We supply motion components to machine builders, who bolt them into pick-and-place stations, dosing machines and test rigs. They ask for a small rodless linear axis: a carriage that runs along an enclosed beam and is driven by a motor the customer adds. It must keep chips and dust out, take fresh grease from outside, and allow its cover to be changed without removing the axis from the machine. We sell it without motor or switches.

It must fit what customers already have:

- Motor adapter: 30 mm pilot, 3 mm high; four M4 screws on a 31 mm square; coupling for a 6 mm shaft that ends 27.5 mm from the flange.
- Bed clamps: lips for 3 mm slots, 2 mm deep, lower edge 7 mm above the bed.
- Load plates: M5 screws in two rows 28 mm apart, 10 and 60 mm each side of the carriage's middle.

| Need | Target or limit |
|---|---|
| Stroke | 200 mm |
| Speed | 250 mm/s |
| Motor | 3000 rpm, 3 Nm at most, 100 N radial on the shaft |
| Thrust | 1000 N |
| Load at carriage top | 450 N sideways, 600 N normal |
| Moments | 10 Nm roll, 30 Nm pitch |
| Life under any one of these loads | 600 km |
| Return to a position, from one side | within 0.03 mm |
| Width, height | 45 mm, 65 mm |
| Length, shaft included | 550 mm |
| Mass | 2.5 kg |
| Surroundings | 0 to 80 °C |
| Volume | 1000 a year |
| Factory cost | under €450 |

The maker is a medium-sized machine shop with turning, milling, sheet metal, welding, assembly and a measuring room. It buys castings, forgings, mouldings, extrusions, gears, springs, coatings and catalogue motion parts from regular suppliers.

**Design reasoning**

The motor settles the drive. At 3000 rpm it makes 50 turns a second, so 250 mm/s needs 5 mm of travel per turn. A belt would be simple, but 1000 N from 3 Nm allows a pulley radius of only 3 mm, and no toothed belt bends round that. A 25 mm pulley takes 12.5 Nm, so it needs a reducer that the customer doesn't have. A plain lead screw at about 30 % efficiency would turn more than 500 W into heat at full thrust and speed. A 12 x 5 ball screw needs 1000 x 0.005 / (2π x 0.9) = 0.88 Nm. I allow up to 0.8 Nm more for idle friction, an estimate to be measured, and the sum stays well under 3 Nm. The cost limit makes it a rolled screw, not a ground one.

The screw's root is about 10 mm and its thread is 430 mm long. Taken as simply supported, it whirls at 12.2 x 10⁷ x 10 / 430² = 6600 rpm. If the carriage jams at 3 Nm, thrust rises to 3 x 2π x 0.9 / 0.005 = 3.4 kN. Buckling over the whole 430 mm would take π² x 210,000 x 491 / 430² = 5.5 kN.

**Roll decides the guide**

The hard load is 450 N sideways at the carriage top, 57 mm above the bed. The balls run about 47.5 mm lower, so the guide sees 21 Nm of roll. Two narrow rails would take it, but they need a second milled seat, parallel to the first, and twice the blocks. To save those, I use one wide miniature rail, 18 mm across, with two long blocks 100 mm apart. Each block gets 10.7 Nm, equal to 10.7 / 54 x 5.89 = 1.17 kN, plus 0.225 kN of side load. Life is (3.43 / 1.39)³ x 50 = 750 km. The 30 Nm of pitch is only 300 N on each block.

The nut sits between the blocks. Each block carries an aluminium carrier, whose neck rises through a 20 mm slot in the top of the beam. The carriage plate bolts to both necks. The load plates' screws span 120 mm, so a 160 mm carriage costs little extra length.

The beam is a 40 x 40 mm extrusion in 6063-T6, with bracket grooves, screw ports and strip seat all in the die. Only the ends and the rail's seat are milled. The rail lies against a milled edge and is screwed from below, with the heads sunk 2.5 mm. Both carriers come from one further die.

**Keeping the screw in line**

A drive housing and an end plate carry the screw, each located by two 3 mm dowels 34 mm apart. Nothing is left to adjust at assembly, so the carriers' close faces are held to ±0.02 mm.

Two 10 x 26 x 8 angular contact bearings stand back to back at the drive end. At 1000 N one of them lasts (5.35 / 0.76)³ = 350 million turns, and the screw (6.1 / 1.0)³ = 227 million, or 1100 km. The next bearing, 28 mm across, would leave 0.1 mm of wall where the housing is hollowed for its screws; this one leaves 1.1 mm. A lock nut clamps the inner rings and an M27 x 1 ring the outer ones. At the far end a small ball bearing slides in its bore as the screw warms.

At 1000 a year the housing and end plate are milled from 6061-T6 bar. A casting would still need its pilot, thread and bearing seat cut together, and would carry a die as well.

**A cover that steps aside for the carriage**

A bellows on each side would fold to some 50 mm, where the carriage leaves 17 and 23 mm at its buffers. The axis would grow to about 560 mm, over the limit. I close the slot with an extruded elastomer strip, 31.5 x 0.6 mm, whose two barbed ribs clip 0.3 mm under the slot's lips. Inside the carriage, lift rollers raise it 7.55 mm over the carriers, an acetal bar keeps it off the tunnel roof, and press rollers push it back. The tunnel makes the carriage plate a hollow extrusion.

The strip grows more than aluminium, by about 117 ppm/K. Over 428 mm it shrinks 1.0 mm from 20 to 0 °C and grows 3.0 mm up to 80 °C. Its tail is therefore held by a sprung slider that can move 1.0 mm in and 3.2 mm out.

The end caps are moulded in PA6-GF30 and hold die-cut felt wipers. Collar, lock nut, retaining ring and rollers are turned; clamps and end cover are laser cut. Screw, nut, rail, blocks, bearings, seals and fasteners are bought. There are no cables. The only hose is a short tube that carries grease past the nut to the second block. Nipples on both sides of the carriage feed nut and guide separately.

**Assembly and service**

The rail and dowels go into the profile first. The screw, nut, carriers and blocks are built up outside it and slide in together. Then come the housing and fixed bearings. The lock nut's set screw is reached through a hole in the housing's underside, so it must be secured before the M27 x 1 ring closes that path. The floating bearing and end plate follow, then the carriage plate. The strip is pushed straight over the lift rollers before the press rollers go in. One run from end to end clips it home.

To change the strip, the end caps, acetal bar, end cover, the plug over the tail screw, both strip clamps and the press rollers with their axles come off, and the axis stays on its bed.

**Against the brief**

- Stroke: met, 200 mm, with 5 mm spare before each buffer.
- Speed and 3000 rpm: met, 250 mm/s.
- Thrust: met, at 0.88 Nm plus friction. Taken at the carriage top, 32 mm above the screw, it also puts 320 N on each block.
- 3 Nm: the 6 mm shaft sees 16 x 3000 / (π x 6³) = 71 MPa, where even soft bearing steel yields in shear only above 200 MPa. At a 3.4 kN stall the nut carrier's joint would slip: its two M5 screws, clamping about 7 kN each, hold 2 x 7 x 0.15 = 2.1 kN. It needs a cross pin or key before release. The bearings and these screws are then to be tested at that stall.
- 100 N radial: met, under 50 MPa in bending at the thread relief with the load at the middle of the 6 mm stub. A notch factor of 3 makes that 150 MPa, still below a fatigue strength of some 200 MPa.
- Side load, normal load and moments: met. The side load pulls the rail off its seat with 450 x 52 / 9 = 2600 N, and at least one M4 screw lies under each block, so it carries 1.3 kN against about 4 kN of clamping. In roll, 10 Nm over the 8.5 mm half-width of the carriage joint puts 1.2 kN on four M5 screws of about 7 kN each.
- Life: met by calculation for guide, screw and bearings, with 750 km at the guide the shortest; the strip is to be tested.
- Return to position: to be tested.
- Size: met, 40 x 57 x 497.5 mm.
- Mass: met, 2.1 kg nominal.
- 0 to 80 °C: the strip's travel isn't shown to suffice, with nothing spare at 0 °C and 0.2 mm at 80 °C on an estimated growth. The slider needs more room both ways. Grease, strip and steel rail on aluminium are to be tested hot.
- Adapter, clamps and load plates: met. Pilot 30 x 3 mm, M4 on a 31 mm square, 6 mm shaft out 27.5 mm; grooves 3 x 2 mm, 7 mm up; M5 rows 28 mm apart, at 10 and 60 mm.
- Chips and dust: to be tested.
- Greasing and cover change in place: met.
- Volume: extrusions, one moulding and machined parts suit 1000 a year, but the shop hours are still to be worked out.
- Cost: not costed; quotes and shop hours must show it under €450 before release. The rolled screw, single rail, shared carrier die and milled housings serve it.

Some weak spots stay open. The screw runs back under load, so an upright axis needs a motor with a brake; the buyer has yet to say whether customers mount it so. The two wide blocks and the nut bring the moving carriage to an estimated 0.56 kg. The strip's ribs flex by several per cent at every pass, which is why it is an elastomer; its wear is to be tested.

design.py (build123d, millimetres) builds the pieces and their assembly, and ends with product, the parts list, where each made piece names the folder of its shop programs. Its other words: bodies: what moves as one, the first standing still; joins: how the copies of a body hold; joints: a tree, each at 0 in the pose drawn; flexible: thin and springy; stops: copies that meet at the end of a range; couples: gears, screws, belts and cables; order: each copy with the way it comes from, and how far; show: about six seconds of the product at work; stands: false if it is held, hung or bolted down; mounted: what a wall, door or bench holds; bends: pressed aside as the other moves; in_place: wound, tied or threaded where it sits; carries: the load of its use; yearly: how many are made in a year; spec: the ratings, loads, sizes and flows of such a product; tools: tool points with their payload; unit: two parts of one bought reducer or screw; tolerances: datums, sizes and fits that matter, by piece. Part 1 of 2:

FILE: design.py
"""Rodless ball screw axis, 200 mm stroke. X runs along the profile from its drive end, Z up from its underside."""

import math

from build123d import *


# Axis
WIDTH = 40
AXIS_Z = 25  # screw axis above the underside
STROKE = 200
SAFETY = 5  # safety zone beyond each end of the stroke
STROKE_START = 102  # carriage middle at the drive end of the stroke
CARRIAGE_X = 197
EDGE_R = 2  # long edges of housing, end plate and carriage
LEAD_IN = 0.5
BED_GAP = 0.3  # housing and end plate stand clear of the machine's bed
CORE = {3: 2.5, 4: 3.3, 5: 4.2}  # tap drills
PITCH = {3: 0.5, 4: 0.7, 5: 0.8}
CLEAR = {3: 3.4, 4: 4.5, 5: 5.5}  # clearance holes
FINE = 1  # pitch of the M10, M20 and M27 threads

# Profile
PROFILE_L = 410
PROFILE_H = 40
PROFILE_CHAMFER = 3
PROFILE_R = 1
GROOVE_Z, GROOVE_H = 7, 3  # groove for the mounting brackets
GROOVE_DEPTH = 2
LINE_Z, LINE_DEPTH = 20, 0.2  # fine line along each side
SLOT_W, LIP_LAND, LIP_UNDERCUT = 20, 0.25, 0.6  # the strip's barbs catch under the lips of the slot
FLOOR_Z = 7
CAVITY = [(15.6, FLOOR_Z), (15.6, 10.8), (16.8, 12), (16.8, 21), (14, 23.8), (14, 28.5), (SLOT_W / 2 + LIP_UNDERCUT, 34.2)]  # one half
PORT_Y, PORT_ZS = 15.5, (4.5, 34)  # screw ports
PORT_LEAN, PORT_SLIT, PORT_REACH = (-80, 32), 1.7, 5  # each port opens to the cavity
PORT_THREAD = 10
PORTS = [(side * PORT_Y, z) for z in PORT_ZS for side in (-1, 1)]
PIN_D, PIN_TIGHT = 3, 2.97  # parallel pins, and the reamed hole that grips them
DOWELS, DOWEL_L, DOWEL_OUT = [(-17, AXIS_Z), (17, AXIS_Z)], 10, 4  # jig-drilled from the rail's seat and datum edge
DOWEL_D, DOWEL_HOLE = PIN_D + 0.02, DOWEL_OUT + 0.5  # reamed slip fit that locates housing and end plate
REAM_STOCK, REAM_ROOM = 0.2, 0.6  # a blind reamed hole is drilled so much smaller and deeper

# Guide: wide miniature profile rail size 9 with two long blocks, each 3.43 kN dynamic, 5.89 kN static and 54 Nm in roll
RAIL_L, RAIL_W, RAIL_H, RAIL_WAIST = 400, 18, 7, 16.4  # the blocks stay on it even with a buffer pressed flat
RAIL_PITCH, RAIL_HOLES, RAIL_HEAD, RAIL_SINK = 30, 13, 8, 2.5  # M4 from below, the heads sunk in the profile
RAIL_X, RAIL_Z = STROKE_START + STROKE / 2, 5
RAIL_XS = [RAIL_X + RAIL_PITCH * (k - (RAIL_HOLES - 1) / 2) for k in range(RAIL_HOLES)]
RAIL_ROOM = 0.5  # beside the rail, opposite its datum edge
BLOCK_L, BLOCK_STEEL, BLOCK_W, BLOCK_H, BLOCK_GAP = 50.7, 38.5, 30, 12, 2.9
BLOCK_HOLES, BLOCK_THREAD = [(x, y) for x in (-12, 12) for y in (-11.5, 11.5)], 3
BLOCK_PORT_X, BLOCK_PORT_Y = 17, 10.5  # grease ports in its top; the carrier feeds the inner one and shuts the outer
BLOCK_X = 50  # from the carriage middle
BLOCK_TOP = RAIL_Z + BLOCK_H

# Drive housing
HOUSING_L, HOUSING_H = 48, 45
FRONT_FLANGE, REAR_FLANGE = 8, 13
WAIST_TOP_W, WAIST_ZS, WAIST_R = 14, (12, 25.5), 26  # flats that the four hollows leave, and the hollows' radius
PILOT_D, PILOT_H = 30, 3  # centres the motor's coupling housing
MOTOR_SQUARE, MOTOR_THREAD, MOTOR_HOLE = 31, 6, 7.2  # four blind M4 on a square about the shaft, for the coupling housing
MOTOR_HOLES = [(a * MOTOR_SQUARE / 2, AXIS_Z + b * MOTOR_SQUARE / 2) for a in (-1, 1) for b in (-1, 1)]
KEY_WAY_D = 4  # the key for the housing screws passes through the front flange
RECESS_D, RECESS_DEPTH = 27.4, 4
RING_D, RING_CORE, RING_THREAD = 27, 26.2, 6  # M27 x 1, its core opened to pass the bearings
FIXED_BORE, FIXED_D, FIXED_W = 10, 26, 8  # angular contact bearing 7000 A
FIXED_X = -39  # outer face of the bearing pair
SHOULDER_D, SHOULDER_L, PASSAGE_D = 22.4, 2, 15  # relief behind the bearings, and the way for screw and collar
LOCK_X = -44  # set screws of lock nut and retaining ring
CLAMP_X, CLAMP_Y = -4, 10  # set screws of the strip clamp
POCKET_W, POCKET_H, POCKET_DEPTH = 35, 2, 10  # takes the strip's end
RIB_HOLE_D, RIB_HOLE_Y, RIB_HOLE_Z = 2.5, 9.7, 39.2  # room for the strip's ribs, here and in the end plate
FACE_X = -HOUSING_L - PILOT_H
RING_X = FACE_X + RECESS_DEPTH

# Ball screw 12 x 5 and what it carries
SCREW_D, LEAD = 12, 5
BALL_D, BALL_CIRCLE = 2.5, 12.5
STUB_D, STUB_L, STEP_D, SHAFT_OUT = 6, 15, 8, 27.5  # 6 h7 for a clamping coupling
COLLAR_D, COLLAR_BORE, COLLAR_L, COLLAR_EDGE = 13.5, FIXED_BORE + 0.05, 4, 0.3
LOCK_NUT_D, LOCK_NUT_NOSE = 18, 1
SPANNER_D, SPANNER_DEPTH, SPANNER_CIRCLE = 2, 3, 14  # pin holes of the lock nut
RING_BORE, RING_NOSE_D, RING_NOSE_L, RING_EDGE = SHOULDER_D, FIXED_D - 0.4, 3, 0.7
RING_SLOT_W, RING_SLOT_DEPTH = 3, 1.5
FLOAT_BORE, FLOAT_D, FLOAT_W, FLOAT_JOURNAL = 8, 16, 5, 8  # ball bearing 688 on a k5 journal
FLOAT_X = PROFILE_L + 1
CLIP_GROOVE_D, CLIP_GROOVE_W, CLIP_T = 7.6, 0.9, 0.8  # circlip DIN 471 8 x 0.8
CLIP_GAP = 0.3  # keeps its turning lugs off the bearing's outer ring
NUT_D, NUT_L, NOSE_D, NOSE_L = 24, 28, 20, 10  # ball nut with an M20 x 1 nose
NUT_GROOVE_D, NUT_GROOVE_W, PORT_D = 18.4, 3, 1.5  # its grease port lies in the relief behind the thread
NUT_X = -8  # its shoulder, from the carriage middle
SHOULDER_X = FIXED_X + 2 * FIXED_W + COLLAR_L
THREAD_L = FLOAT_X - SHOULDER_X
LOCK_NUT_L = FIXED_X - RING_X

# End plate, from the profile's far end
END_L, END_FLANGE = 10, 6
NOTCH_Y, NOTCH_R, NOTCH_ZS = 11.5, 3, [(-5, 8.5), (30, 39.5)]  # room for the screw heads
BOSS_D, BOSS_L = 27, 6  # carries the buffer
MOUTH_DEPTH = 5  # takes the strip's full width
WELL_X, WELL_W, WELL_ZS, WELL_R = 1, 20, (34.4, 43.2), 1.5  # room of the tensioner
KEY_HOLE_D, KEY_PLUG_D, KEY_PLUG_H = 6, 7, 1.3  # over the tail screw
COVER_T, COVER_THREAD, COVER_SCREWS = 2, 5, [(-13, 22), (13, 22)]  # flush with the plate all round
COVER_SINK_D = 6.7  # for countersunk screws ISO 10642 M3
COVER_RECESS, COVER_RECESS_ROOM = 1.2, 0.4  # the well runs on into the cover, wider all round, for the slider when the strip is hot
COVER_RECESS_W, COVER_RECESS_H, COVER_RECESS_R = WELL_W + 2 * COVER_RECESS_ROOM, WELL_ZS[1] - WELL_ZS[0] + 2 * COVER_RECESS_ROOM, WELL_R + COVER_RECESS_ROOM

# Buffers
BUFFER_D, BUFFER_BORE, BUFFER_L = 24, 17, 20  # the floating bearing passes through the bore
BUFFER_SEAT, BUFFER_SEAT_D = 4, 23.5

# Carriage, from its middle
CARRIAGE_L, CARRIAGE_TOP, CARRIAGE_SIDE = 160, 57, 18.5
CAP_T = 4
PLATE_L = CARRIAGE_L - 2 * CAP_T
PLATE_Z, SKIRT_Z, SKIRT_LAND = PROFILE_H + 0.5, CARRIAGE_TOP - CARRIAGE_SIDE, 0.8
TOP_RELIEF_W, TOP_RELIEF = 20, 0.3  # the load bears on the two lands beside it
TUNNEL_W, TUNNEL_ZS, TUNNEL_R = 33, (46.3, 48), 0.4  # the strip's way through the plate
TROUGH_W, TROUGH_Z = 22, 45.8  # deeper under the strip's ribs
GLIDE_W, GLIDE_T, GLIDE_PLAY, GLIDE_BEVEL = 14, 2, 0.4, 30  # the bar that keeps the strip off the tunnel's roof
GLIDE_END_PLAY = 1.5  # room for the bar to grow between the end caps
BAY_X, BAY_R, BAY_Z = 46, 2, 47  # where the roller bays begin
VAULT_X, VAULT_R, VAULT_Z = 66, 2.5, 49.4  # headroom of the press rollers
PRESS_X, PRESS_Z, LIFT_X, LIFT_Z = 71, 44.5, 50, 43  # roller axles and pins
PRESS_GAP = 0.2  # the press rollers push the barbs into the slot, but never pinch the seated strip on the lips
PRESS_D, LIFT_D, ROLLER_L, ROLLER_BORE = 2 * (PRESS_Z - PROFILE_H - PRESS_GAP), 5.5, 32, 3.1
PRESS_WAIST_D, PRESS_WAIST_L = 5.5, 15  # they bear over the ribs only, so that the strip can bow as it snaps in
AXLE_THREAD, AXLE_HOLE, AXLE_KEY, AXLE_SOCKET, AXLE_EDGE = 4, PIN_D + 0.05, 1.5, 2, 0.3  # M3; the axles unscrew to free the strip
ARCH_R = 2.5  # notch in the skirt under each outer pin
NIPPLE_X, NIPPLE_Z, NIPPLE_D, NIPPLE_HEAD, NIPPLE_SHANK = 33, 44, 5.5, 1.5, 3.5  # funnel nipple DIN 3405, M3
NIPPLE_SEAT_D, NIPPLE_THREAD = 6, 6
WAY_D, O_BORE, O_CORD, O_SEAT_D, O_SEAT_DEPTH = 2, 2.5, 1, 4.6, 0.8  # grease ways and their O-rings
WAY_Y = 6  # the guide's circuit runs at +y, the nut's at -y
BOLT_XS = (26.5, 39.5)  # screws into the carriers
PLUG_D, PLUG_H, PLUG_SEAT = 12, 3, 4  # plugs over those screws
PLUG_RIB, PLUG_PLAY = 0.2, 0.1  # a side, beyond and short of the hole
ACCESS_D, SINK_D, SINK_Z = 11.4, 11.2, 45.6  # for countersunk screws ISO 10642 M5
LOAD_HOLES = [(x, y) for x in (-60, -10, 10, 60) for y in (-14, 14)]
LOAD_THREAD, LOAD_DEPTH = 7, 8.2  # M5, blind, with a flat floor over the tunnel
LOAD_DOWELS, LOAD_DOWEL_DEPTH = [(x, y) for x in (-68, 68) for y in (-15.5, 15.5)], 3  # 3 H7, to locate the load
CAP_SCREWS, CAP_THREAD = [(-12, CARRIAGE_TOP - 4), (12, CARRIAGE_TOP - 4)], 8
CAP_BORE_D, CAP_BORE_DEPTH, CAP_DRAFT, CAP_EDGE = 6, 3, 1, 0.5
CAP_LIP_Z, CAP_LIP_BACK = 45, 0.8  # the lip in front of the wiper stands back
CAP_CORE_W, CAP_CORE_ZS = 12, (48, 55)
WIPER_W, WIPER_T, WIPER_R, WIPER_TOP, WIPER_SQUEEZE = 35, 2, 0.5, 46, 0.7
WIPER_H = WIPER_TOP - PROFILE_H + WIPER_SQUEEZE

# Carriers, from the carriage middle
CARRIER_R, CARRIER_BORE, CARRIER_BOTTOM, CARRIER_CHAMFER = 12.5, 13.5, 12.6, 0.5
CARRIER_END, GUIDE_CARRIER_X = 81, 20.5
NECK_W, NECK_TOP, NECK_END = 18, 41.5, 45.5
TONGUE_W, TONGUE_H, TONGUE_PLAY = 17, 1.3, 0.05
SEAT_L, SEAT_R, SEAT_ROOM = 56, 3.2, 0.2  # pocket for the guide block; its end wall keeps the buffer off the block
FOOT_W, FOOT_Z, FOOT_BORE = 32.4, 20.5, 6.5  # carries the heads of the block screws
NOSE_THREAD, NOSE_HOLE, NOSE_MOUTH_D, NOSE_LOCK_X = 11, 13, 20.4, -14.5
GALLERY_Z, GALLERY_END, GALLERY_THREAD = 37.5, NIPPLE_X + 1.5, 4  # lengthwise grease ways, drilled from the inner faces
CARRIER_TOLERANCE = 0.02  # plus or minus, on seat and tongue: it keeps both blocks level and the nut in line with the bearings
FEED_X, FEED_ANGLE = NUT_X - 2.4, 37  # the slanted way from the nut's gallery into the ring round its port
TUBE_D, TUBE_BORE, TUBE_SEAT_D, TUBE_SEAT = 3, 2, 2.85, 5  # leads the guide's grease past the nut to the other block
TUBE_L = GUIDE_CARRIER_X - NUT_X + 2 * TUBE_SEAT - 0.5

# Cover strip and its tensioner
STRIP_W = 31.5
STRIP_T, STRIP_PLAY = 0.6, 0.6
RIB_Y, RIB_H, RIB_PLAY, BARB, BARB_LEAD = 9.1, 1, 0.05, 0.3, 0.45  # two barbed ribs clip it into the slot
STRIP_RISE, STRIP_R = 7.55, 26  # its way through the carriage
STRIP_Z = PROFILE_H - STRIP_T
STRIP_START = -9.8  # as it lies straight; the arch draws this end in by 3, which leaves it under the clamp
TAIL_X, TAIL_W = 1.5, 13  # the tail, from the end plate's face
CLAMP_W, CLAMP_L, CLAMP_T, CLAMP_R = 32, 7, 1, 1
SLIDER_X, SLIDER_L, SLIDER_W, SLIDER_R = 2, 6, 19.6, 1.6  # as set at 20 C, with the tail screw under its key hole
SLIDER_H, SLIDER_Z = WELL_ZS[1] - WELL_ZS[0] - 0.2, sum(WELL_ZS) / 2  # its cheeks run under the well's roof, so it can't tip
CHANNEL_W = TAIL_W + 0.6  # between the cheeks
SPRING_Y, SPRING_Z, SPRING_D, SPRING_WIRE, SPRING_COILS, SPRING_FREE = 6, 37, 3, 0.35, 11, 12.5
SPRING_HOLE_D, SPRING_HOLE_DEPTH = 3.2, 5.2
SPRING_L = SLIDER_X - WELL_X + SPRING_HOLE_DEPTH
TAIL_SCREW_X = SLIDER_X + SLIDER_L / 2
STRIP_END = PROFILE_L + SLIDER_X + SLIDER_L
STRIP_ANGLE = math.acos(1 - STRIP_RISE / (2 * STRIP_R))
STRIP_FOOT = PRESS_X + math.sqrt(PRESS_GAP * (2 * (STRIP_R - STRIP_T) - PRESS_D - PRESS_GAP))  # it leaves its seat here, and rises against the press roller
GLIDE_L, GLIDE_Z = PLATE_L - GLIDE_END_PLAY, PROFILE_H + STRIP_RISE

UP, DOWN, AHEAD, BACK = (0, 0, 1), (0, 0, -1), (1, 0, 0), (-1, 0, 0)
ON_BASE = (Align.CENTER, Align.CENTER, Align.MIN)
HANGING = (Align.CENTER, Align.CENTER, Align.MAX)
STANDING = (Align.CENTER, Align.MIN)


def facing(point, way):
    """A place whose z points the given way."""
    return Plane(origin=point, x_dir=UP if way[0] else AHEAD, z_dir=way).location


def both_sides(half):
    return half + [(-y, z) for y, z in reversed(half)]


def bore(d, depth, lead_in=0):
    """A flat-bottomed hole under each of the current places."""
    Cylinder(d / 2, depth, align=HANGING, mode=Mode.SUBTRACT)
    if lead_in:
        Cone(d / 2, d / 2 + lead_in, lead_in, align=HANGING, mode=Mode.SUBTRACT)


def tapped(m, thread):
    """A blind tapped hole, drilled three pitches deeper than its thread."""
    bore(m, thread)
    bore(CORE[m], thread + 3 * PITCH[m])


def reamed(d, depth):
    """A blind reamed hole, with the drilled room under it."""
    bore(d, depth, 0.3)
    bore(PIN_D - REAM_STOCK, depth + REAM_ROOM)


def turned(outline):
    """A solid of revolution about z, from its (radius, z) outline."""
    with BuildPart() as piece:
        with BuildSketch(Plane.XZ):
            Polygon(*outline, align=None)
        revolve(axis=Axis.Z)
    return piece.part


def bush(d, hole, length, edge):
    """A plain bush on z = 0 with its outer edges chamfered."""
    with BuildPart() as piece:
        Cylinder(d / 2, length, align=ON_BASE)
        chamfer(piece.edges().filter_by(GeomType.CIRCLE), edge)
        Hole(hole / 2)
    return piece.part


def profile_section():
    side, under, lip = WIDTH / 2, SLOT_W / 2 + LIP_UNDERCUT, STRIP_Z - LIP_LAND
    with BuildSketch() as section:
        Polygon(*both_sides([(side, 0), (side, PROFILE_H - PROFILE_CHAMFER), (side - PROFILE_CHAMFER, PROFILE_H)]), align=None)
        fillet(section.vertices(), PROFILE_R)
        Polygon(*both_sides(CAVITY + [(under, lip - LIP_UNDERCUT), (SLOT_W / 2, lip), (SLOT_W / 2, PROFILE_H)]), align=None, mode=Mode.SUBTRACT)
        fillet([v for v in section.vertices() if abs(v.X) < side - GROOVE_DEPTH and PROFILE_R < v.Y <= CAVITY[-1][1] + 0.1], PROFILE_R * 0.8)
        with Locations((0, STRIP_Z)):  # the strip lies flush in the top
            Rectangle(STRIP_W + STRIP_PLAY, PROFILE_H, align=STANDING, mode=Mode.SUBTRACT)
        with Locations((-side, GROOVE_Z), (side, GROOVE_Z)):
            RectangleRounded(2 * GROOVE_DEPTH, GROOVE_H, 0.4, align=STANDING, mode=Mode.SUBTRACT)
        with Locations((-side, LINE_Z), (side, LINE_Z)):
            RegularPolygon(LINE_DEPTH, 4, mode=Mode.SUBTRACT)
        with Locations(*PORTS):
            Circle(CORE[4] / 2, mode=Mode.SUBTRACT)
        with Locations(*[Location((way * PORT_Y, z, 0), 90 + way * (90 + lean)) for z, lean in zip(PORT_ZS, PORT_LEAN) for way in (-1, 1)]):
            Rectangle(PORT_REACH, PORT_SLIT, align=(Align.MIN, Align.CENTER), mode=Mode.SUBTRACT)
    return section.sketch


def make_profile():
    with BuildPart() as profile:
        extrude(Plane.YZ * profile_section(), amount=PROFILE_L, dir=AHEAD)
        with Locations((0, -RAIL_W / 2, RAIL_Z)):  # the rail's seat and datum edge
            Box(PROFILE_L, RAIL_W + RAIL_ROOM, RAIL_H, align=Align.MIN, mode=Mode.SUBTRACT)
        with Locations(*[facing((x, 0, 0), DOWN) for x in RAIL_XS]):
            bore(RAIL_HEAD, RAIL_SINK)
            bore(CLEAR[4], RAIL_Z)
        for x, way in ((0, BACK), (PROFILE_L, AHEAD)):
            with Locations(*[facing((x, y, z), way) for y, z in PORTS]):
                bore(4, PORT_THREAD)
            with Locations(*[facing((x, y, z), way) for y, z in DOWELS]):
                bore(PIN_TIGHT, DOWEL_L - DOWEL_OUT, 0.3)
    return profile.part


def flange_section():
    with BuildSketch() as section:
        with Locations((0, BED_GAP)):
            RectangleRounded(WIDTH, HOUSING_H - BED_GAP, EDGE_R, align=STANDING)
    return section.sketch


def waist_centres():
    """(y, z) of the four hollows: arcs from the side flats to the top and bottom flats."""
    centres = []
    for side_z, flat_z in zip(WAIST_ZS, (0, HOUSING_H)):
        dy, dz = (WIDTH - WAIST_TOP_W) / 2, flat_z - side_z
        chord = math.hypot(dy, dz)
        out = math.sqrt(WAIST_R**2 - chord**2 / 4) / chord
        y, z = WIDTH / 2 - dy / 2 + out * abs(dz), side_z + dz / 2 + out * math.copysign(dy, dz)
        centres += [(-y, z), (y, z)]
    return centres


def strip_pocket():
    """Takes the end of the strip, with its ribs."""
    with BuildSketch() as sketch:
        with Locations((0, STRIP_Z + POCKET_H / 2)):
            SlotOverall(POCKET_W, POCKET_H)
        with Locations((-RIB_HOLE_Y, RIB_HOLE_Z), (RIB_HOLE_Y, RIB_HOLE_Z)):
            Circle(RIB_HOLE_D / 2)
    return Plane.YZ * sketch.sketch


def make_drive_housing():
    with BuildPart() as housing:
        extrude(Plane.YZ * flange_section(), amount=HOUSING_L, dir=BACK)
        with BuildSketch(Plane.YZ.offset(-REAR_FLANGE)):
            with Locations(*waist_centres()):
                Circle(WAIST_R)
        extrude(amount=FRONT_FLANGE + REAR_FLANGE - HOUSING_L, mode=Mode.SUBTRACT)
        with Locations(facing((-HOUSING_L, 0, AXIS_Z), BACK)):
            Cylinder(PILOT_D / 2, PILOT_H, align=ON_BASE)
        chamfer(housing.edges().sort_by(Axis.X)[0], 0.3)
        with Locations(facing((FACE_X, 0, AXIS_Z), BACK)):
            bore(RECESS_D, RECESS_DEPTH, 0.3)
            bore(RING_D, RECESS_DEPTH + RING_THREAD)
            bore(RING_CORE, FIXED_X - FACE_X - LEAD_IN)
            bore(FIXED_D, FIXED_X - FACE_X + 2 * FIXED_W)
            bore(SHOULDER_D, FIXED_X - FACE_X + 2 * FIXED_W + SHOULDER_L)
            bore(PASSAGE_D, -FACE_X)
        with Locations(facing((FIXED_X - LEAD_IN, 0, AXIS_Z), BACK)):
            bore(FIXED_D, FIXED_W, (RING_CORE - FIXED_D) / 2)
        with Locations(facing((0, 0, AXIS_Z), AHEAD)):
            bore(BUFFER_SEAT_D, BUFFER_SEAT, LEAD_IN)
        with Locations(*[facing((0, y, z), AHEAD) for y, z in PORTS]):
            bore(CLEAR[4], REAR_FLANGE)
        with Locations(*[facing((-HOUSING_L, y, z), BACK) for y, z in PORTS]):
            bore(KEY_WAY_D, FRONT_FLANGE)
        with Locations(*[facing((-HOUSING_L, y, z), BACK) for y, z in MOTOR_HOLES]):
            bore(4, MOTOR_THREAD)
            bore(CORE[4], MOTOR_HOLE)
        with Locations(*[facing((0, y, z), AHEAD) for y, z in DOWELS]):
            reamed(DOWEL_D, DOWEL_HOLE)
        extrude(strip_pocket(), amount=POCKET_DEPTH, dir=BACK, mode=Mode.SUBTRACT)
        with Locations((CLAMP_X, -CLAMP_Y, HOUSING_H), (CLAMP_X, CLAMP_Y, HOUSING_H)):
            bore(3, HOUSING_H - STRIP_Z - POCKET_H, LEAD_IN)
        with Locations(facing((LOCK_X, 0, 0), DOWN)):
            bore(4, AXIS_Z)
    return housing.part


def notches():
    with BuildSketch() as sketch:
        for low, high in NOTCH_ZS:
            with Locations((-WIDTH / 2, low), (WIDTH / 2, low)):
                RectangleRounded(WIDTH - 2 * NOTCH_Y, high - low, NOTCH_R, align=STANDING)
    return sketch.sketch


def make_end_plate():
    with BuildPart() as plate:
        extrude(Plane.YZ * flange_section(), amount=END_L, dir=AHEAD)
        with BuildSketch(Plane.YZ.offset(END_L)):
            add(notches())
        extrude(amount=END_FLANGE - END_L, mode=Mode.SUBTRACT)
        with Locations(facing((0, 0, AXIS_Z), BACK)):
            Cylinder(BOSS_D / 2, BOSS_L, align=ON_BASE)
        chamfer(plate.edges().sort_by(Axis.X)[0], LEAD_IN)
        with Locations(facing((-BOSS_L, 0, AXIS_Z), BACK)):
            bore(BUFFER_SEAT_D, BUFFER_SEAT, LEAD_IN)
        with Locations(facing((BUFFER_SEAT - BOSS_L, 0, AXIS_Z), BACK)):
            bore(FLOAT_D, END_L + BOSS_L, LEAD_IN)
        with Locations(*[facing((0, y, z), BACK) for y, z in PORTS]):
            bore(CLEAR[4], END_FLANGE)
        with Locations(*[facing((0, y, z), BACK) for y, z in DOWELS]):
            reamed(DOWEL_D, DOWEL_HOLE)
        extrude(strip_pocket(), amount=MOUTH_DEPTH, dir=AHEAD, mode=Mode.SUBTRACT)
        with BuildSketch(Plane.YZ.offset(END_L)):
            with Locations((0, WELL_ZS[0])):
                RectangleRounded(WELL_W, WELL_ZS[1] - WELL_ZS[0], WELL_R, align=STANDING)
        extrude(amount=WELL_X - END_L, mode=Mode.SUBTRACT)
        with Locations((TAIL_SCREW_X, 0, HOUSING_H)):
            bore(KEY_HOLE_D, HOUSING_H - WELL_ZS[1])
            bore(KEY_PLUG_D, KEY_PLUG_H)
        with Locations(*[facing((END_L, y, z), AHEAD) for y, z in COVER_SCREWS]):
            tapped(3, COVER_THREAD)
    return plate.part


def make_end_cover():
    with BuildPart() as cover:
        with BuildSketch():
            add(flange_section())
            add(notches(), mode=Mode.SUBTRACT)
        extrude(amount=COVER_T)
        with BuildSketch():
            with Locations((0, SLIDER_Z)):
                RectangleRounded(COVER_RECESS_W, COVER_RECESS_H, COVER_RECESS_R)
        extrude(amount=COVER_RECESS, mode=Mode.SUBTRACT)
        with Locations(*[(y, z, COVER_T) for y, z in COVER_SCREWS]):
            bore(CLEAR[3], COVER_T, (COVER_SINK_D - CLEAR[3]) / 2)
    return cover.part


def carriage_outline():
    """The skirts reach down over the profile's chamfers."""
    side, inner = WIDTH / 2, WIDTH / 2 - SKIRT_LAND
    with BuildSketch() as outline:
        Polygon(*both_sides([(inner - PLATE_Z + SKIRT_Z, PLATE_Z), (inner, SKIRT_Z), (side, SKIRT_Z), (side, CARRIAGE_TOP)]), align=None)
        fillet(outline.vertices().group_by(Axis.Y)[-1], EDGE_R)
    return outline.sketch


def carriage_section():
    (floor, roof), glide = TUNNEL_ZS, (GLIDE_W + GLIDE_PLAY) / 2
    half = [(TROUGH_W / 2, TROUGH_Z), (TROUGH_W / 2 + floor - TROUGH_Z, floor), (TUNNEL_W / 2, floor), (TUNNEL_W / 2, roof), (glide, roof), (glide, GLIDE_Z + GLIDE_T)]
    with BuildSketch() as tunnel:
        Polygon(*both_sides(half), align=None)
        fillet(tunnel.vertices(), TUNNEL_R)
    with BuildSketch() as section:
        add(carriage_outline())
        add(tunnel.sketch, mode=Mode.SUBTRACT)
        with Locations((0, CARRIAGE_TOP)):
            RectangleRounded(TOP_RELIEF_W, 2 * TOP_RELIEF, 0.25, mode=Mode.SUBTRACT)
    return section.sketch


def make_carriage_plate():
    with BuildPart() as plate:
        extrude(Plane.YZ.offset(-PLATE_L / 2) * carriage_section(), amount=PLATE_L, dir=AHEAD)
        for x, r, top in ((BAY_X, BAY_R, BAY_Z), (VAULT_X, VAULT_R, VAULT_Z)):  # roller bays
            with BuildSketch(Plane.XY.offset(SKIRT_Z)):
                with Locations((-PLATE_L / 2, 0), (PLATE_L / 2, 0)):
                    RectangleRounded(PLATE_L - 2 * x, TUNNEL_W, r)
            extrude(amount=top - SKIRT_Z, mode=Mode.SUBTRACT)
        with Locations((0, 0, NECK_TOP)):  # groove for the carriers' tongues
            Box(PLATE_L, TONGUE_W + TONGUE_PLAY, NECK_TOP - SKIRT_Z, align=HANGING, mode=Mode.SUBTRACT)
        with Locations(*[(x, y, CARRIAGE_TOP) for x, y in LOAD_HOLES]):
            bore(5, LOAD_THREAD)
            bore(CORE[5], LOAD_DEPTH)
        with Locations(*[(x, y, CARRIAGE_TOP) for x, y in LOAD_DOWELS]):
            reamed(PIN_D, LOAD_DOWEL_DEPTH)
        for end in (-1, 1):
            with Locations(*[(end * x, 0, CARRIAGE_TOP) for x in BOLT_XS]):
                bore(PLUG_D, PLUG_SEAT)
                bore(ACCESS_D, CARRIAGE_TOP - SINK_Z)
            with Locations(*[(end * x, 0, SINK_Z) for x in BOLT_XS]):
                bore(CLEAR[5], CARRIAGE_SIDE, (SINK_D - CLEAR[5]) / 2)
            with Locations(facing((end * NIPPLE_X, end * WAY_Y, NECK_TOP), DOWN)):
                bore(WAY_D, NIPPLE_Z - NECK_TOP)
                bore(O_SEAT_D, O_SEAT_DEPTH)
            with Locations(*[facing((end * PLATE_L / 2, y, z), (end, 0, 0)) for y, z in CAP_SCREWS]):
                tapped(3, CAP_THREAD)
            for side in (-1, 1):
                with Locations(facing((end * NIPPLE_X, side * WIDTH / 2, NIPPLE_Z), (0, side, 0))):
                    bore(NIPPLE_SEAT_D, NIPPLE_HEAD)
                    tapped(3, NIPPLE_THREAD)
                    bore(WAY_D, WIDTH / 2)
                with Locations(facing((end * LIFT_X, side * WIDTH / 2, LIFT_Z), (0, side, 0))):
                    bore(PIN_TIGHT, WIDTH / 2)
                with Locations(facing((end * PRESS_X, side * WIDTH / 2, PRESS_Z), (0, side, 0))):  # the axle slips through the -y wall and screws into the other
                    bore(AXLE_HOLE if side < 0 else 3, WIDTH / 2)
            with Locations(facing((end * PRESS_X, WIDTH / 2, PLATE_Z - ARCH_R), (0, 1, 0))):
                bore(2 * ARCH_R, WIDTH)
    return plate.part


def cap_recesses():
    """The wiper's pocket and the hollow that keeps the wall even."""
    with BuildPart() as recesses:
        with BuildSketch():
            with Locations((0, WIPER_TOP)):
                Rectangle(WIPER_W + 0.2, CARRIAGE_SIDE / 2, align=(Align.CENTER, Align.MAX))
            with Locations((0, CAP_CORE_ZS[0])):
                RectangleRounded(CAP_CORE_W, CAP_CORE_ZS[1] - CAP_CORE_ZS[0], 1, align=STANDING)
        extrude(amount=WIPER_T, taper=CAP_DRAFT)
        fillet(recesses.edges().group_by(Axis.Z)[-1], CAP_EDGE)
    return recesses.part


def make_end_cap():
    """Its inner face lies on z = 0; y is the height above the profile's underside."""
    with BuildPart() as cap:
        extrude(carriage_outline(), amount=CAP_T, taper=CAP_DRAFT)
        chamfer([e for e in cap.edges().group_by(Axis.Z)[-1] if e.center().Y > CAP_LIP_Z], CAP_EDGE)
        with Locations((0, CAP_LIP_Z, CAP_T)):
            Box(WIDTH + 2, CARRIAGE_SIDE, CAP_LIP_BACK, align=(Align.CENTER, Align.MAX, Align.MAX), mode=Mode.SUBTRACT)
        add(cap_recesses(), mode=Mode.SUBTRACT)
        with Locations(*[(x, y, CAP_T) for x, y in CAP_SCREWS]):
            bore(CAP_BORE_D, CAP_BORE_DEPTH)
            bore(CLEAR[3], CAP_T)
    return cap.part


def make_wiper():
    with BuildPart() as wiper:
        with BuildSketch():
            RectangleRounded(WIPER_W, WIPER_H, WIPER_R, align=(Align.CENTER, Align.MAX))
        extrude(amount=WIPER_T)
    return wiper.part


def carrier_section(top=NECK_TOP):
    with BuildSketch() as section:
        with Locations((0, CARRIER_BOTTOM)):
            Rectangle(FOOT_W, FOOT_Z - CARRIER_BOTTOM, align=STANDING)
            chamfer(section.vertices(), CARRIER_CHAMFER)
            Rectangle(2 * CARRIER_R, AXIS_Z - CARRIER_BOTTOM, align=STANDING)
        with Locations((0, AXIS_Z)):
            Circle(CARRIER_R)
            Rectangle(NECK_W, top - AXIS_Z, align=STANDING)
            Circle(CARRIER_BORE / 2, mode=Mode.SUBTRACT)
        with Locations((0, CARRIER_BOTTOM)):
            Rectangle(WIDTH, WIDTH, align=(Align.CENTER, Align.MAX), mode=Mode.SUBTRACT)
        fillet([v for v in section.vertices() if abs(abs(v.X) - NECK_W / 2) < 0.01 and v.Y < top - 1], 1)
    return section.sketch


def block_way(end):
    """The slanted way that passes the screw, from a block's port up to the gallery: its mouth and its end."""
    return Vector(end * (BLOCK_X - BLOCK_PORT_X), BLOCK_PORT_Y, BLOCK_TOP), Vector(end * NIPPLE_X, WAY_Y, GALLERY_Z)


def nut_way():
    """The slanted way from the ring round the ball nut's port to its gallery: its mouth and its end."""
    outward = Vector(0, -WAY_Y, GALLERY_Z - AXIS_Z)
    mouth, rise = Vector(FEED_X, 0, AXIS_Z) + outward.normalized() * NOSE_MOUTH_D / 2, outward.length - NOSE_MOUTH_D / 2
    return mouth, Vector(FEED_X - rise / math.tan(math.radians(FEED_ANGLE)), -WAY_Y, GALLERY_Z)


def slanted(d, mouth, stop):
    """A drilled way that opens clear of the face at its mouth."""
    out = (mouth - stop).normalized()
    with Locations(Plane(origin=mouth + out * d, z_dir=out).location):
        bore(d, (mouth - stop).length + d)


def carrier(end, inner):
    """What both carriers share. end: 1 or -1, the side of the carriage middle; inner: x of the inner face."""
    with BuildPart() as piece:
        extrude(Plane.YZ.offset(inner) * carrier_section(), amount=CARRIER_END - abs(inner), dir=(end, 0, 0))
        with Locations((end * CARRIER_END, 0, AXIS_Z + CARRIER_R)):  # the strip comes down beyond the neck
            Box(2 * (CARRIER_END - NECK_END), WIDTH, NECK_TOP, align=ON_BASE, mode=Mode.SUBTRACT)
        with Locations(*[(0, side * (TONGUE_W + NECK_W) / 2, NECK_TOP) for side in (-1, 1)]):
            Box(CARRIAGE_L, NECK_W, TONGUE_H, align=HANGING, mode=Mode.SUBTRACT)
        with BuildSketch(Plane.XY.offset(BLOCK_TOP)):  # the block lies against the datum edge at -y
            with Locations((end * BLOCK_X, SEAT_ROOM / 2)):
                RectangleRounded(SEAT_L, BLOCK_W + SEAT_ROOM, SEAT_R)
        extrude(amount=-BLOCK_H, mode=Mode.SUBTRACT)
        with Locations(*[(end * BLOCK_X + x, y, NECK_TOP) for x, y in BLOCK_HOLES]):
            bore(FOOT_BORE, NECK_TOP - FOOT_Z)
            bore(CLEAR[3], NECK_TOP - BLOCK_TOP)
        with Locations(*[(end * x, 0, NECK_TOP) for x in BOLT_XS]):
            bore(5, NECK_TOP - AXIS_Z)
        with Locations((end * NIPPLE_X, end * WAY_Y, NECK_TOP)):  # inlet from the plate
            bore(WAY_D, NECK_TOP - GALLERY_Z)
        with Locations(facing((inner, WAY_Y, GALLERY_Z), (-end, 0, 0))):  # the guide's gallery
            bore(TUBE_SEAT_D, TUBE_SEAT, 0.3)
            bore(CORE[3], GALLERY_END - abs(inner))
        with Locations(facing(block_way(end)[0], DOWN)):
            bore(O_SEAT_D, O_SEAT_DEPTH)
        slanted(WAY_D, *block_way(end))
    return piece.part


def make_nut_carrier():
    with BuildPart() as piece:
        add(carrier(-1, NUT_X))
        with Locations(facing((NUT_X, 0, AXIS_Z), AHEAD)):  # M20 x 1 for the ball nut's nose; shoulder and locked thread seal the ring at its mouth
            bore(NOSE_MOUTH_D, NUT_GROOVE_W, 0.3)
            bore(NOSE_D, NOSE_THREAD)
            bore(NOSE_D - FINE, NOSE_HOLE)
        with Locations((NOSE_LOCK_X, 0, NECK_TOP)):
            bore(3, NECK_TOP - AXIS_Z)
        with Locations(facing((NUT_X, -WAY_Y, GALLERY_Z), AHEAD)):  # the nut's gallery, plugged
            bore(3, GALLERY_THREAD)
            bore(CORE[3], GALLERY_END + NUT_X)
        slanted(PORT_D, *nut_way())
    return piece.part


def make_guide_carrier():
    return carrier(1, GUIDE_CARRIER_X)


def make_link_tube():
    with BuildPart() as tube:
        Cylinder(TUBE_D / 2, TUBE_L, align=ON_BASE)
        Hole(TUBE_BORE / 2)
    return tube.part


def make_press_roller():
    with BuildPart() as roller:
        add(bush(PRESS_D, ROLLER_BORE, ROLLER_L, LEAD_IN))
        with BuildSketch(Plane.XY.offset(ROLLER_L / 2)):
            Circle(PRESS_D)
            Circle(PRESS_WAIST_D / 2, mode=Mode.SUBTRACT)
        extrude(amount=PRESS_WAIST_L / 2, both=True, mode=Mode.SUBTRACT)
    return roller.part


def make_press_axle():
    """Its threaded end lies on z = 0, its hexagon socket at the top."""
    with BuildPart() as axle:
        add(solid_pin(PIN_D, WIDTH, AXLE_EDGE))
        with BuildSketch(Plane.XY.offset(WIDTH)):
            RegularPolygon(AXLE_KEY / 2, 6, major_radius=False)
        extrude(amount=-AXLE_SOCKET, mode=Mode.SUBTRACT)
        with Locations((0, 0, WIDTH)):
            bore(AXLE_KEY, AXLE_SOCKET + REAM_ROOM)
    return axle.part


def make_lift_roller():
    return bush(LIFT_D, ROLLER_BORE, ROLLER_L, LEAD_IN)


def make_glide_bar():
    """Its ends are bevelled to ride up onto the strip; the end caps keep it in."""
    with BuildPart() as bar:
        with BuildSketch(Plane.YZ):
            RectangleRounded(GLIDE_W, GLIDE_T, TUNNEL_R)
        extrude(amount=GLIDE_L / 2, both=True)
        with BuildSketch(Plane.XZ):
            Trapezoid(GLIDE_L, GLIDE_T, 90 - GLIDE_BEVEL, rotation=180)
        extrude(amount=GLIDE_W, both=True, mode=Mode.INTERSECT)
    return bar.part


def make_thrust_collar():
    return bush(COLLAR_D, COLLAR_BORE, COLLAR_L, COLLAR_EDGE)


def make_lock_nut():
    """M10 x 1; its nose, on z = 0, bears on the inner ring alone."""
    with BuildPart() as nut:
        with Locations((0, 0, LOCK_NUT_NOSE)):
            Cylinder(LOCK_NUT_D / 2, LOCK_NUT_L - LOCK_NUT_NOSE, align=ON_BASE)
        chamfer(nut.edges().filter_by(GeomType.CIRCLE), LEAD_IN)
        Cylinder(COLLAR_D / 2, LOCK_NUT_NOSE, align=ON_BASE)
        Hole(FIXED_BORE / 2)
        with Locations((0, -SPANNER_CIRCLE / 2, LOCK_NUT_L), (0, SPANNER_CIRCLE / 2, LOCK_NUT_L)):
            bore(SPANNER_D, SPANNER_DEPTH)
        with Locations(facing((-LOCK_NUT_D / 2, 0, FIXED_X - LOCK_X), BACK)):
            bore(3, LOCK_NUT_D / 2)
    return nut.part


def make_retaining_ring():
    """M27 x 1; its nose, on z = 0, bears on the outer ring alone."""
    with BuildPart() as ring:
        with Locations((0, 0, RING_NOSE_L)):
            Cylinder(RING_D / 2, LOCK_NUT_L - RING_NOSE_L, align=ON_BASE)
        chamfer(ring.edges().filter_by(GeomType.CIRCLE), RING_EDGE)
        Cylinder(RING_NOSE_D / 2, RING_NOSE_L, align=ON_BASE)
        Hole(RING_BORE / 2)
        with Locations((0, 0, LOCK_NUT_L)):  # slots for the peg spanner
            with PolarLocations(0, 2, start_angle=45, angular_range=180):
                Box(2 * RING_D, RING_SLOT_W, RING_SLOT_DEPTH, align=HANGING, mode=Mode.SUBTRACT)
    return ring.part


def make_buffer():
    with BuildPart() as buffer:
        Cylinder(BUFFER_D / 2, BUFFER_L, align=ON_BASE)
        Hole(BUFFER_BORE / 2)
    return buffer.part


def strip_section():
    stem, tip = SLOT_W / 2 - RIB_PLAY, SLOT_W / 2 + BARB
    rib = [(RIB_Y, 0), (RIB_Y, -RIB_H), (tip - BARB_LEAD, -RIB_H), (tip, stem - tip - LIP_LAND), (stem, -LIP_LAND), (stem, 0)]
    with BuildSketch() as section:
        Polygon(*both_sides(rib + [(STRIP_W / 2, 0), (STRIP_W / 2, STRIP_T)]), align=None)
    return section.sketch


def with_tail(band, end):
    """The band with its end at x = end trimmed and pierced for the tensioner."""
    with BuildPart() as strip:
        add(band)
        with Locations(*[(end, side * (TAIL_W + STRIP_W) / 2, 0) for side in (-1, 1)]):
            Box(2 * (SLIDER_X + SLIDER_L - TAIL_X), STRIP_W, 4 * RIB_H, mode=Mode.SUBTRACT)
        with Locations((end - SLIDER_L / 2, 0, STRIP_T)):
            bore(CLEAR[3], STRIP_T)
    return strip.part


def make_cover_strip():
    """Drawn as it lies in the axis, lifted through the carriage; the underside of its web is z = 0."""
    turn, crest = math.degrees(STRIP_ANGLE), STRIP_FOOT - 2 * STRIP_R * math.sin(STRIP_ANGLE)
    with BuildPart() as band:
        with BuildLine(Plane.XZ) as path:
            run = Line((STRIP_START, 0), (CARRIAGE_X - STRIP_FOOT, 0))
            run = JernArc(run @ 1, (1, 0), STRIP_R, turn)
            run = JernArc(run @ 1, run % 1, STRIP_R, -turn)
            run = Line(run @ 1, (CARRIAGE_X + crest, STRIP_RISE))
            run = JernArc(run @ 1, (1, 0), STRIP_R, -turn)
            run = JernArc(run @ 1, run % 1, STRIP_R, turn)
            Line(run @ 1, (STRIP_END, 0))
        sweep(Plane.YZ.offset(STRIP_START) * strip_section(), path=path.line)
    return with_tail(band.part, STRIP_END)


def make_strip_clamp():
    with BuildPart() as clamp:
        with BuildSketch():
            RectangleRounded(CLAMP_L, CLAMP_W, CLAMP_R)
        extrude(amount=CLAMP_T)
    return clamp.part


def make_tail_clamp():
    with BuildPart() as clamp:
        with BuildSketch():
            RectangleRounded(SLIDER_L, TAIL_W, CLAMP_R)
            Circle(CLEAR[3] / 2, mode=Mode.SUBTRACT)
        extrude(amount=CLAMP_T)
    return clamp.part


def make_tension_slider():
    with BuildPart() as slider:
        with BuildSketch(Plane.YZ):
            RectangleRounded(SLIDER_W, SLIDER_H, SLIDER_R)
        extrude(amount=SLIDER_L)
        with Locations(*[facing((0, y, SPRING_Z - SLIDER_Z), BACK) for y in (-SPRING_Y, SPRING_Y)]):
            bore(SPRING_HOLE_D, SPRING_HOLE_DEPTH)
        with Locations((SLIDER_L / 2, 0, STRIP_Z - SLIDER_Z)):
            Box(SLIDER_L, CHANNEL_W, SLIDER_H, align=ON_BASE, mode=Mode.SUBTRACT)
            bore(3, SLIDER_H)
    return slider.part


def make_tension_spring():
    with BuildPart() as spring:
        Cylinder(SPRING_D / 2, SPRING_L, align=ON_BASE)
        Hole(SPRING_D / 2 - SPRING_WIRE)
    return spring.part


# Bought parts

LOCK_THREAD = (FIXED_X - SHOULDER_X - 1, RING_X - SHOULDER_X - LEAD_IN)  # along the screw, from its shoulder


def make_ball_screw():
    """The shoulder lies on z = 0, the drive end below it."""
    tip, (start, stop) = -HOUSING_L - SHAFT_OUT - SHOULDER_X, LOCK_THREAD
    stub, step, journal, crest, far, groove = (d / 2 for d in (STUB_D, STEP_D, FIXED_BORE, SCREW_D, FLOAT_BORE, CLIP_GROOVE_D))
    clip, end, edge, relief = THREAD_L + FLOAT_W + CLIP_GAP, THREAD_L + FLOAT_JOURNAL, LEAD_IN, FIXED_BORE / 2 - 0.7 * FINE
    with BuildPart() as track:
        with BuildLine() as turn:
            Helix(LEAD, LEAD, BALL_CIRCLE / 2)
        with BuildSketch(Plane.XZ):
            with Locations((BALL_CIRCLE / 2, 0)):
                Circle(BALL_D / 2)
        sweep(path=turn.line, is_frenet=True)
    with BuildPart() as screw:
        add(turned([(0, tip), (stub - edge, tip), (stub, tip + edge), (stub, tip + STUB_L), (step - edge, tip + STUB_L), (step, tip + STUB_L + edge), (step, stop),
                    (journal - edge, stop), (journal, stop + edge), (journal, start), (relief, start), (relief, start + 1.5 * FINE), (journal, start + 1.5 * FINE), (journal, 0),
                    (crest, 0), (crest, THREAD_L - 1), (crest - 1, THREAD_L), (far, THREAD_L), (far, clip), (groove, clip), (groove, clip + CLIP_GROOVE_W),
                    (far, clip + CLIP_GROOVE_W), (far, end - edge), (far - edge, end), (0, end)]), rotation=(0, 0, 90))
        with Locations(*[(0, 0, LEAD * k) for k in range(1, int(THREAD_L / LEAD) - 1)]):
            add(track.part, mode=Mode.SUBTRACT)
    return screw.part


def make_ball_nut():
    """The shoulder lies on z = 0, the threaded nose below it."""
    with BuildPart() as nut:
        Cylinder(NUT_D / 2, NUT_L, align=ON_BASE)
        Cylinder(NOSE_D / 2, NOSE_L, align=HANGING)
        rims = nut.edges().filter_by(GeomType.CIRCLE).sort_by(Axis.Z)
        chamfer([rims[0], rims[-1]], 0.8)
        Hole(SCREW_D / 2)
        with Locations((0, 0, NUT_L)):  # seat of the wiper
            bore(SCREW_D + 6, 1)
        with BuildSketch():
            Circle(NOSE_D)
            Circle(NUT_GROOVE_D / 2, mode=Mode.SUBTRACT)
        extrude(amount=-NUT_GROOVE_W, mode=Mode.SUBTRACT)
        with Locations(facing((NOSE_D / 2, 0, -NUT_GROOVE_W / 2), AHEAD)):  # grease port
            bore(PORT_D, NOSE_D / 2)
        with Locations(facing((NUT_D / 2, 0, LEAD), AHEAD)):  # for a hook spanner
            bore(3.2, 2.5)
    return nut.part


def rail_section(play):
    w, waist, h = RAIL_W / 2 + play, RAIL_WAIST / 2 + play, RAIL_H
    with BuildSketch() as section:
        Polygon(*both_sides([(w, -play), (w, 0.45 * h), (waist, 0.58 * h), (waist, 0.68 * h), (w, 0.8 * h), (w, 0.95 * h + play), (w - 0.05 * h, h + play)]), align=None)
    return Plane.YZ * section.sketch


def make_guide_rail():
    with BuildPart() as rail:
        extrude(rail_section(0), amount=RAIL_L / 2, both=True)
        with Locations(*[(x - RAIL_X, 0, RAIL_H) for x in RAIL_XS]):
            bore(4, RAIL_H)
    return rail.part


def make_guide_block():
    with BuildPart() as block:
        with Locations((0, 0, BLOCK_GAP)):
            Box(BLOCK_STEEL, BLOCK_W, BLOCK_H - BLOCK_GAP, align=ON_BASE)
            chamfer(block.edges().filter_by(Axis.X).group_by(Axis.Z)[-1], 0.2)
            Box(BLOCK_L, BLOCK_W - 0.6, BLOCK_H - BLOCK_GAP - 0.4, align=ON_BASE)  # ball returns and wipers
        extrude(rail_section(0.15), amount=BLOCK_L, both=True, mode=Mode.SUBTRACT)
        with Locations(*[(x, y, BLOCK_H) for x, y in BLOCK_HOLES]):
            bore(3, BLOCK_THREAD)
        with Locations((-BLOCK_PORT_X, BLOCK_PORT_Y, BLOCK_H), (BLOCK_PORT_X, BLOCK_PORT_Y, BLOCK_H)):
            bore(PORT_D, BLOCK_THREAD)
    return block.part


def inner_ring(hole, d, width):
    return bush(hole + 0.32 * (d - hole), hole, width, 0.1)


def outer_ring(hole, d, width):
    """With its seals, which lie a little behind the faces."""
    with BuildPart() as ring:
        add(bush(d, hole + 0.36 * (d - hole), width, 0.3))
        with Locations(facing((0, 0, 0), DOWN), (0, 0, width)):
            bore(d - 0.25 * (d - hole), 0.3)
    return ring.part


def make_fixed_bearing_inner():
    return inner_ring(FIXED_BORE, FIXED_D, FIXED_W)


def make_fixed_bearing_outer():
    return outer_ring(FIXED_BORE, FIXED_D, FIXED_W)


def make_floating_bearing_inner():
    return inner_ring(FLOAT_BORE, FLOAT_D, FLOAT_W)


def make_floating_bearing_outer():
    return outer_ring(FLOAT_BORE, FLOAT_D, FLOAT_W)


def make_circlip():
    inner, lug, back, gap, wide, hole = CLIP_GROOVE_D / 2, 3.2, 1.5, 1.8, 2.4, 1.2
    across = (gap + wide) / 2
    down = math.sqrt((inner + lug - hole) ** 2 - across**2)
    with BuildPart() as ring:
        with BuildSketch():
            with Locations((0, 0.2 * back)):
                Circle(inner + 0.8 * back)
            with Locations((-across, -0.6 * inner), (across, -0.6 * inner)):
                Rectangle(wide, inner + lug, align=(Align.CENTER, Align.MAX))
            Circle(inner + lug, mode=Mode.INTERSECT)
            Circle(inner, mode=Mode.SUBTRACT)
            Rectangle(gap, inner + 2 * lug, align=(Align.CENTER, Align.MAX), mode=Mode.SUBTRACT)
            with Locations((-across, -down), (across, -down)):
                Circle(hole / 2, mode=Mode.SUBTRACT)
        extrude(amount=CLIP_T)
    return ring.part


def socket_screw(m, length, head, key, socket):
    """head: its outline from the shank round to the top; the shank points to -z."""
    point = 0.12 * m
    with BuildPart() as screw:
        add(turned([(0, -length), (m / 2 - point, -length), (m / 2, point - length), *head, (0, head[-1][1])]))
        with BuildSketch(Plane.XY.offset(head[-1][1])):
            RegularPolygon(key / 2, 6, major_radius=False)
        extrude(amount=-socket, mode=Mode.SUBTRACT)
    return screw.part


def cap_screw(m, length):
    r, key = {3: (2.75, 2.5), 4: (3.5, 3)}[m]
    return socket_screw(m, length, [(m / 2, 0), (r, 0), (r, 0.9 * m), (r - 0.09 * m, m)], key, 0.55 * m)


def set_screw(m, length):
    return socket_screw(m, length, [(m / 2, 0)], m / 2, 0.39 * length)


def button_screw(m, length):
    r, head, key = 0.95 * m, 0.55 * m, {3: 2, 4: 2.5}[m]
    with BuildPart() as screw:
        add(socket_screw(m, length, [(m / 2, 0), (r, 0), (r, head)], key, 2 / 3 * head))
        fillet(screw.edges().filter_by(GeomType.CIRCLE).sort_by(Axis.Z)[-1], 0.85 * head)
    return screw.part


def countersunk_screw(m, length):
    r, key = {3: (COVER_SINK_D / 2, 2), 5: (SINK_D / 2, 3)}[m]
    return socket_screw(m, length, [(m / 2, m / 2 - r), (r, 0)], key, 0.44 * m)


def ribbed_plug(hole, height, ribs):
    body, crest, pitch = hole / 2 - PLUG_PLAY, hole / 2 + PLUG_RIB, height / ribs
    teeth = [point for k in range(ribs) for point in ((body, k * pitch), (crest, (k + 0.7) * pitch))]
    return turned([(0, 0), *teeth, (body, height), (0, height)])


def solid_pin(d, length, edge=0.3):
    with BuildPart() as pin:
        Cylinder(d / 2, length, align=ON_BASE)
        chamfer(pin.edges().filter_by(GeomType.CIRCLE), edge)
    return pin.part

def make_grease_nipple():
    rim = NIPPLE_D / 2
    return turned([(0, -NIPPLE_SHANK), (1.2, -NIPPLE_SHANK), (1.5, 0.3 - NIPPLE_SHANK), (1.5, 0), (rim, 0), (rim, NIPPLE_HEAD), (rim - 0.6, NIPPLE_HEAD), (0.6, 0.6), (0, 0.9)])


def make_o_ring():
    with BuildPart() as ring:
        Torus((O_BORE + O_CORD) / 2, O_CORD / 2)
    return ring.part


def on_axis(x, way=AHEAD):
    return facing((x, 0, AXIS_Z), way)


def upright(x, way=1):
    """For flat pieces that stand across the axis: their y points up, their z along the axis."""
    return Plane(origin=(x, 0, 0), x_dir=(0, way, 0), z_dir=(way, 0, 0)).location


if __name__ == "__main__":
    carriage, far_end, ends = Location((CARRIAGE_X, 0, 0)), Location((PROFILE_L, 0, 0)), (-1, 1)
    across = (0, 1, 0)
    block, cap, wiper, buffer, spring = make_guide_block(), make_end_cap(), make_wiper(), make_buffer(), make_tension_spring()
    press_roller, lift_roller, nipple, o_ring = make_press_roller(), make_lift_roller(), make_grease_nipple(), make_o_ring()
    fixed_inner, fixed_outer = make_fixed_bearing_inner(), make_fixed_bearing_outer()
    m3x8, m4x12, m4x20, button, m5x12 = cap_screw(3, 8), cap_screw(4, 12), cap_screw(4, 20), button_screw(3, 6), countersunk_screw(5, 12)
    clamp_screw, dowel, pin, plug = set_screw(3, 4), solid_pin(PIN_D, DOWEL_L), solid_pin(PIN_D, WIDTH), ribbed_plug(PLUG_D, PLUG_H, 2)
    cover_screw, rail_screw, axle = countersunk_screw(3, 6), button_screw(4, 8), make_press_axle()
    assembly = Compound(children=[
        Location() * make_profile(),  # Profile-1
        Location((RAIL_X, 0, RAIL_Z)) * make_guide_rail(),  # Guide rail-1
        *[facing((x, 0, RAIL_SINK), DOWN) * rail_screw for x in RAIL_XS],  # Rail screw
        *[facing((x, y, z), way) * dowel for x, way in ((-DOWEL_OUT, AHEAD), (PROFILE_L + DOWEL_OUT, BACK)) for y, z in DOWELS],  # Dowel
        Location() * make_drive_housing(),  # Drive housing-1
        *[facing((-REAR_FLANGE, y, z), BACK) * m4x20 for y, z in PORTS],  # Housing screw
        *[on_axis(FIXED_X + k * FIXED_W) * fixed_outer for k in (0, 1)],  # Fixed bearing outer
        on_axis(FIXED_X, BACK) * make_retaining_ring(),  # Retaining ring-1
        facing((LOCK_X, 0, AXIS_Z - RING_D / 2 - 10), DOWN) * set_screw(4, 10),  # Ring set screw-1
        far_end * make_end_plate(),  # End plate-1
        *[far_end * facing((END_FLANGE, y, z), AHEAD) * m4x12 for y, z in PORTS],  # End screw
        on_axis(FLOAT_X) * make_floating_bearing_outer(),  # Floating bearing outer-1
        upright(PROFILE_L + END_L) * make_end_cover(),  # End cover-1
        *[far_end * facing((END_L + COVER_T, y, z), AHEAD) * cover_screw for y, z in COVER_SCREWS],  # Cover screw
        *[place * buffer for place in (on_axis(-BUFFER_SEAT), on_axis(PROFILE_L - BOSS_L + BUFFER_SEAT, BACK))],  # Buffer
        Location((0, 0, STRIP_Z)) * make_cover_strip(),  # Cover strip-1
        Location((CLAMP_X, 0, PROFILE_H)) * make_strip_clamp(),  # Strip clamp-1
        *[Location((CLAMP_X, side * CLAMP_Y, HOUSING_H)) * clamp_screw for side in ends],  # Clamp screw
        far_end * Location((SLIDER_X, 0, SLIDER_Z)) * make_tension_slider(),  # Tension slider-1
        *[far_end * facing((WELL_X, side * SPRING_Y, SPRING_Z), AHEAD) * spring for side in ends],  # Tension spring
        far_end * Location((TAIL_SCREW_X, 0, PROFILE_H)) * make_tail_clamp(),  # Tail clamp-1
        far_end * Location((TAIL_SCREW_X, 0, PROFILE_H + CLAMP_T)) * button,  # Tail screw-1
        far_end * Location((TAIL_SCREW_X, 0, HOUSING_H - KEY_PLUG_H)) * ribbed_plug(KEY_PLUG_D, KEY_PLUG_H, 1),  # Tail plug-1
        on_axis(SHOULDER_X) * make_ball_screw(),  # Ball screw-1
        on_axis(SHOULDER_X, BACK) * make_thrust_collar(),  # Thrust collar-1
        *[on_axis(FIXED_X + k * FIXED_W) * fixed_inner for k in (0, 1)],  # Fixed bearing inner
        on_axis(FIXED_X, BACK) * make_lock_nut(),  # Lock nut-1
        facing((LOCK_X, 0, AXIS_Z - LOCK_NUT_D / 2), DOWN) * set_screw(3, 4),  # Lock nut set screw-1
        on_axis(FLOAT_X) * make_floating_bearing_inner(),  # Floating bearing inner-1
        on_axis(FLOAT_X + FLOAT_W + CLIP_GAP) * make_circlip(),  # Circlip-1
        carriage * make_carriage_plate(),  # Carriage plate-1
        carriage * make_nut_carrier(),  # Nut carrier-1
        carriage * make_guide_carrier(),  # Guide carrier-1
        carriage * on_axis(NUT_X) * make_ball_nut(),  # Ball nut-1
        carriage * Location((NOSE_LOCK_X, 0, AXIS_Z + NOSE_D / 2 + 6)) * set_screw(3, 6),  # Ball nut set screw-1
        carriage * facing((NUT_X - TUBE_SEAT, WAY_Y, GALLERY_Z), AHEAD) * make_link_tube(),  # Link tube-1
        carriage * facing((NUT_X, -WAY_Y, GALLERY_Z), AHEAD) * set_screw(3, 3),  # Gallery plug-1
        *[carriage * Location((end * BLOCK_X, 0, RAIL_Z)) * block for end in ends],  # Guide block
        *[carriage * Location((end * BLOCK_X + x, y, FOOT_Z)) * button for end in ends for x, y in BLOCK_HOLES],  # Block screw
        *[carriage * Location((end * x, 0, SINK_Z)) * m5x12 for end in ends for x in BOLT_XS],  # Carriage screw
        *[carriage * Location((end * x, 0, CARRIAGE_TOP - PLUG_SEAT)) * plug for end in ends for x in BOLT_XS],  # Carriage plug
        *[carriage * Location((end * NIPPLE_X, y, z + O_SEAT_DEPTH / 2)) * o_ring for end in ends for y, z in ((end * WAY_Y, NECK_TOP), (BLOCK_PORT_Y, BLOCK_TOP))],  # O-ring
        *[carriage * facing((end * NIPPLE_X, side * (WIDTH / 2 - NIPPLE_HEAD), NIPPLE_Z), (0, side, 0)) * nipple for side in ends for end in ends],  # Grease nipple
        *[carriage * facing((end * PRESS_X, -ROLLER_L / 2, PRESS_Z), across) * press_roller for end in ends],  # Press roller
        *[carriage * facing((end * LIFT_X, -ROLLER_L / 2, LIFT_Z), across) * lift_roller for end in ends],  # Lift roller
        *[carriage * facing((end * LIFT_X, -WIDTH / 2, LIFT_Z), across) * pin for end in ends],  # Roller pin
        *[carriage * facing((end * PRESS_X, WIDTH / 2, PRESS_Z), (0, -1, 0)) * axle for end in ends],  # Press axle
        carriage * Location((0, 0, GLIDE_Z + GLIDE_T / 2)) * make_glide_bar(),  # Glide bar-1
        *[carriage * upright(end * PLATE_L / 2, end) * cap for end in ends],  # End cap
        *[carriage * upright(end * PLATE_L / 2, end) * Location((0, WIPER_TOP, 0)) * wiper for end in ends],  # Wiper
        *[carriage * facing((end * (CARRIAGE_L / 2 - CAP_BORE_DEPTH), y, z), (end, 0, 0)) * m3x8 for end in ends for y, z in CAP_SCREWS],  # Cap screw
    ])


def copies(name, last, first=1):
    return [f"{name}-{k}" for k in range(first, last + 1)]


def made(name, material, finish, **more):
    return {name: {"folder": name.lower().replace(" ", "_"), "material": material, "finish": finish, **more}}


def thread(male, d, pitch, start, stop):
    return {"male": male, "d": d, "pitch": pitch, "from": list(start), "to": list(stop)}


def brass_tipped(m, length, grams):
    return {"bought": f"brass-padded grub screw M{m} x {length}", "material": "steel", "finish": "blackened steel", "grams": grams,
            "threads": [thread(True, m, PITCH[m], (0, 0, 0), (0, 0, -length))]}


def from_block_seat(end, *features):
    """A carrier's close faces: the floor and datum edge of the block's pocket, and the top and flank of its tongue."""
    seat = [[end * BLOCK_X, 0, BLOCK_TOP], [end * BLOCK_X, -BLOCK_W / 2, (CARRIER_BOTTOM + BLOCK_TOP) / 2]]
    tongue = [[end * NIPPLE_X, 0, NECK_TOP], [end * NIPPLE_X, -TONGUE_W / 2, NECK_TOP - TONGUE_H / 2]]
    return {"general": "ISO 2768-mK", "datums": seat, "features": [*({"at": at, "place": CARRIER_TOLERANCE} for at in seat + tongue), *features]}


def put(names, way, travel):
    return {"put": names if isinstance(names, list) else [names], "from": list(way), "travel": travel}


BLACK = "#343436 anodised"
BALL_SCREW = {"bought": f"ball screw and nut 12 x 5, thread {THREAD_L} long, ends machined, nut with M20 x 1 nose and grease port, 6.1 kN", "material": "bearing steel"}
GUIDE = {"bought": f"profile rail and carriage miniature 9 wide, long, {RAIL_L} long, 3.43 kN, rail tapped M4, grease ports on top", "material": "bearing steel", "finish": "ground steel"}
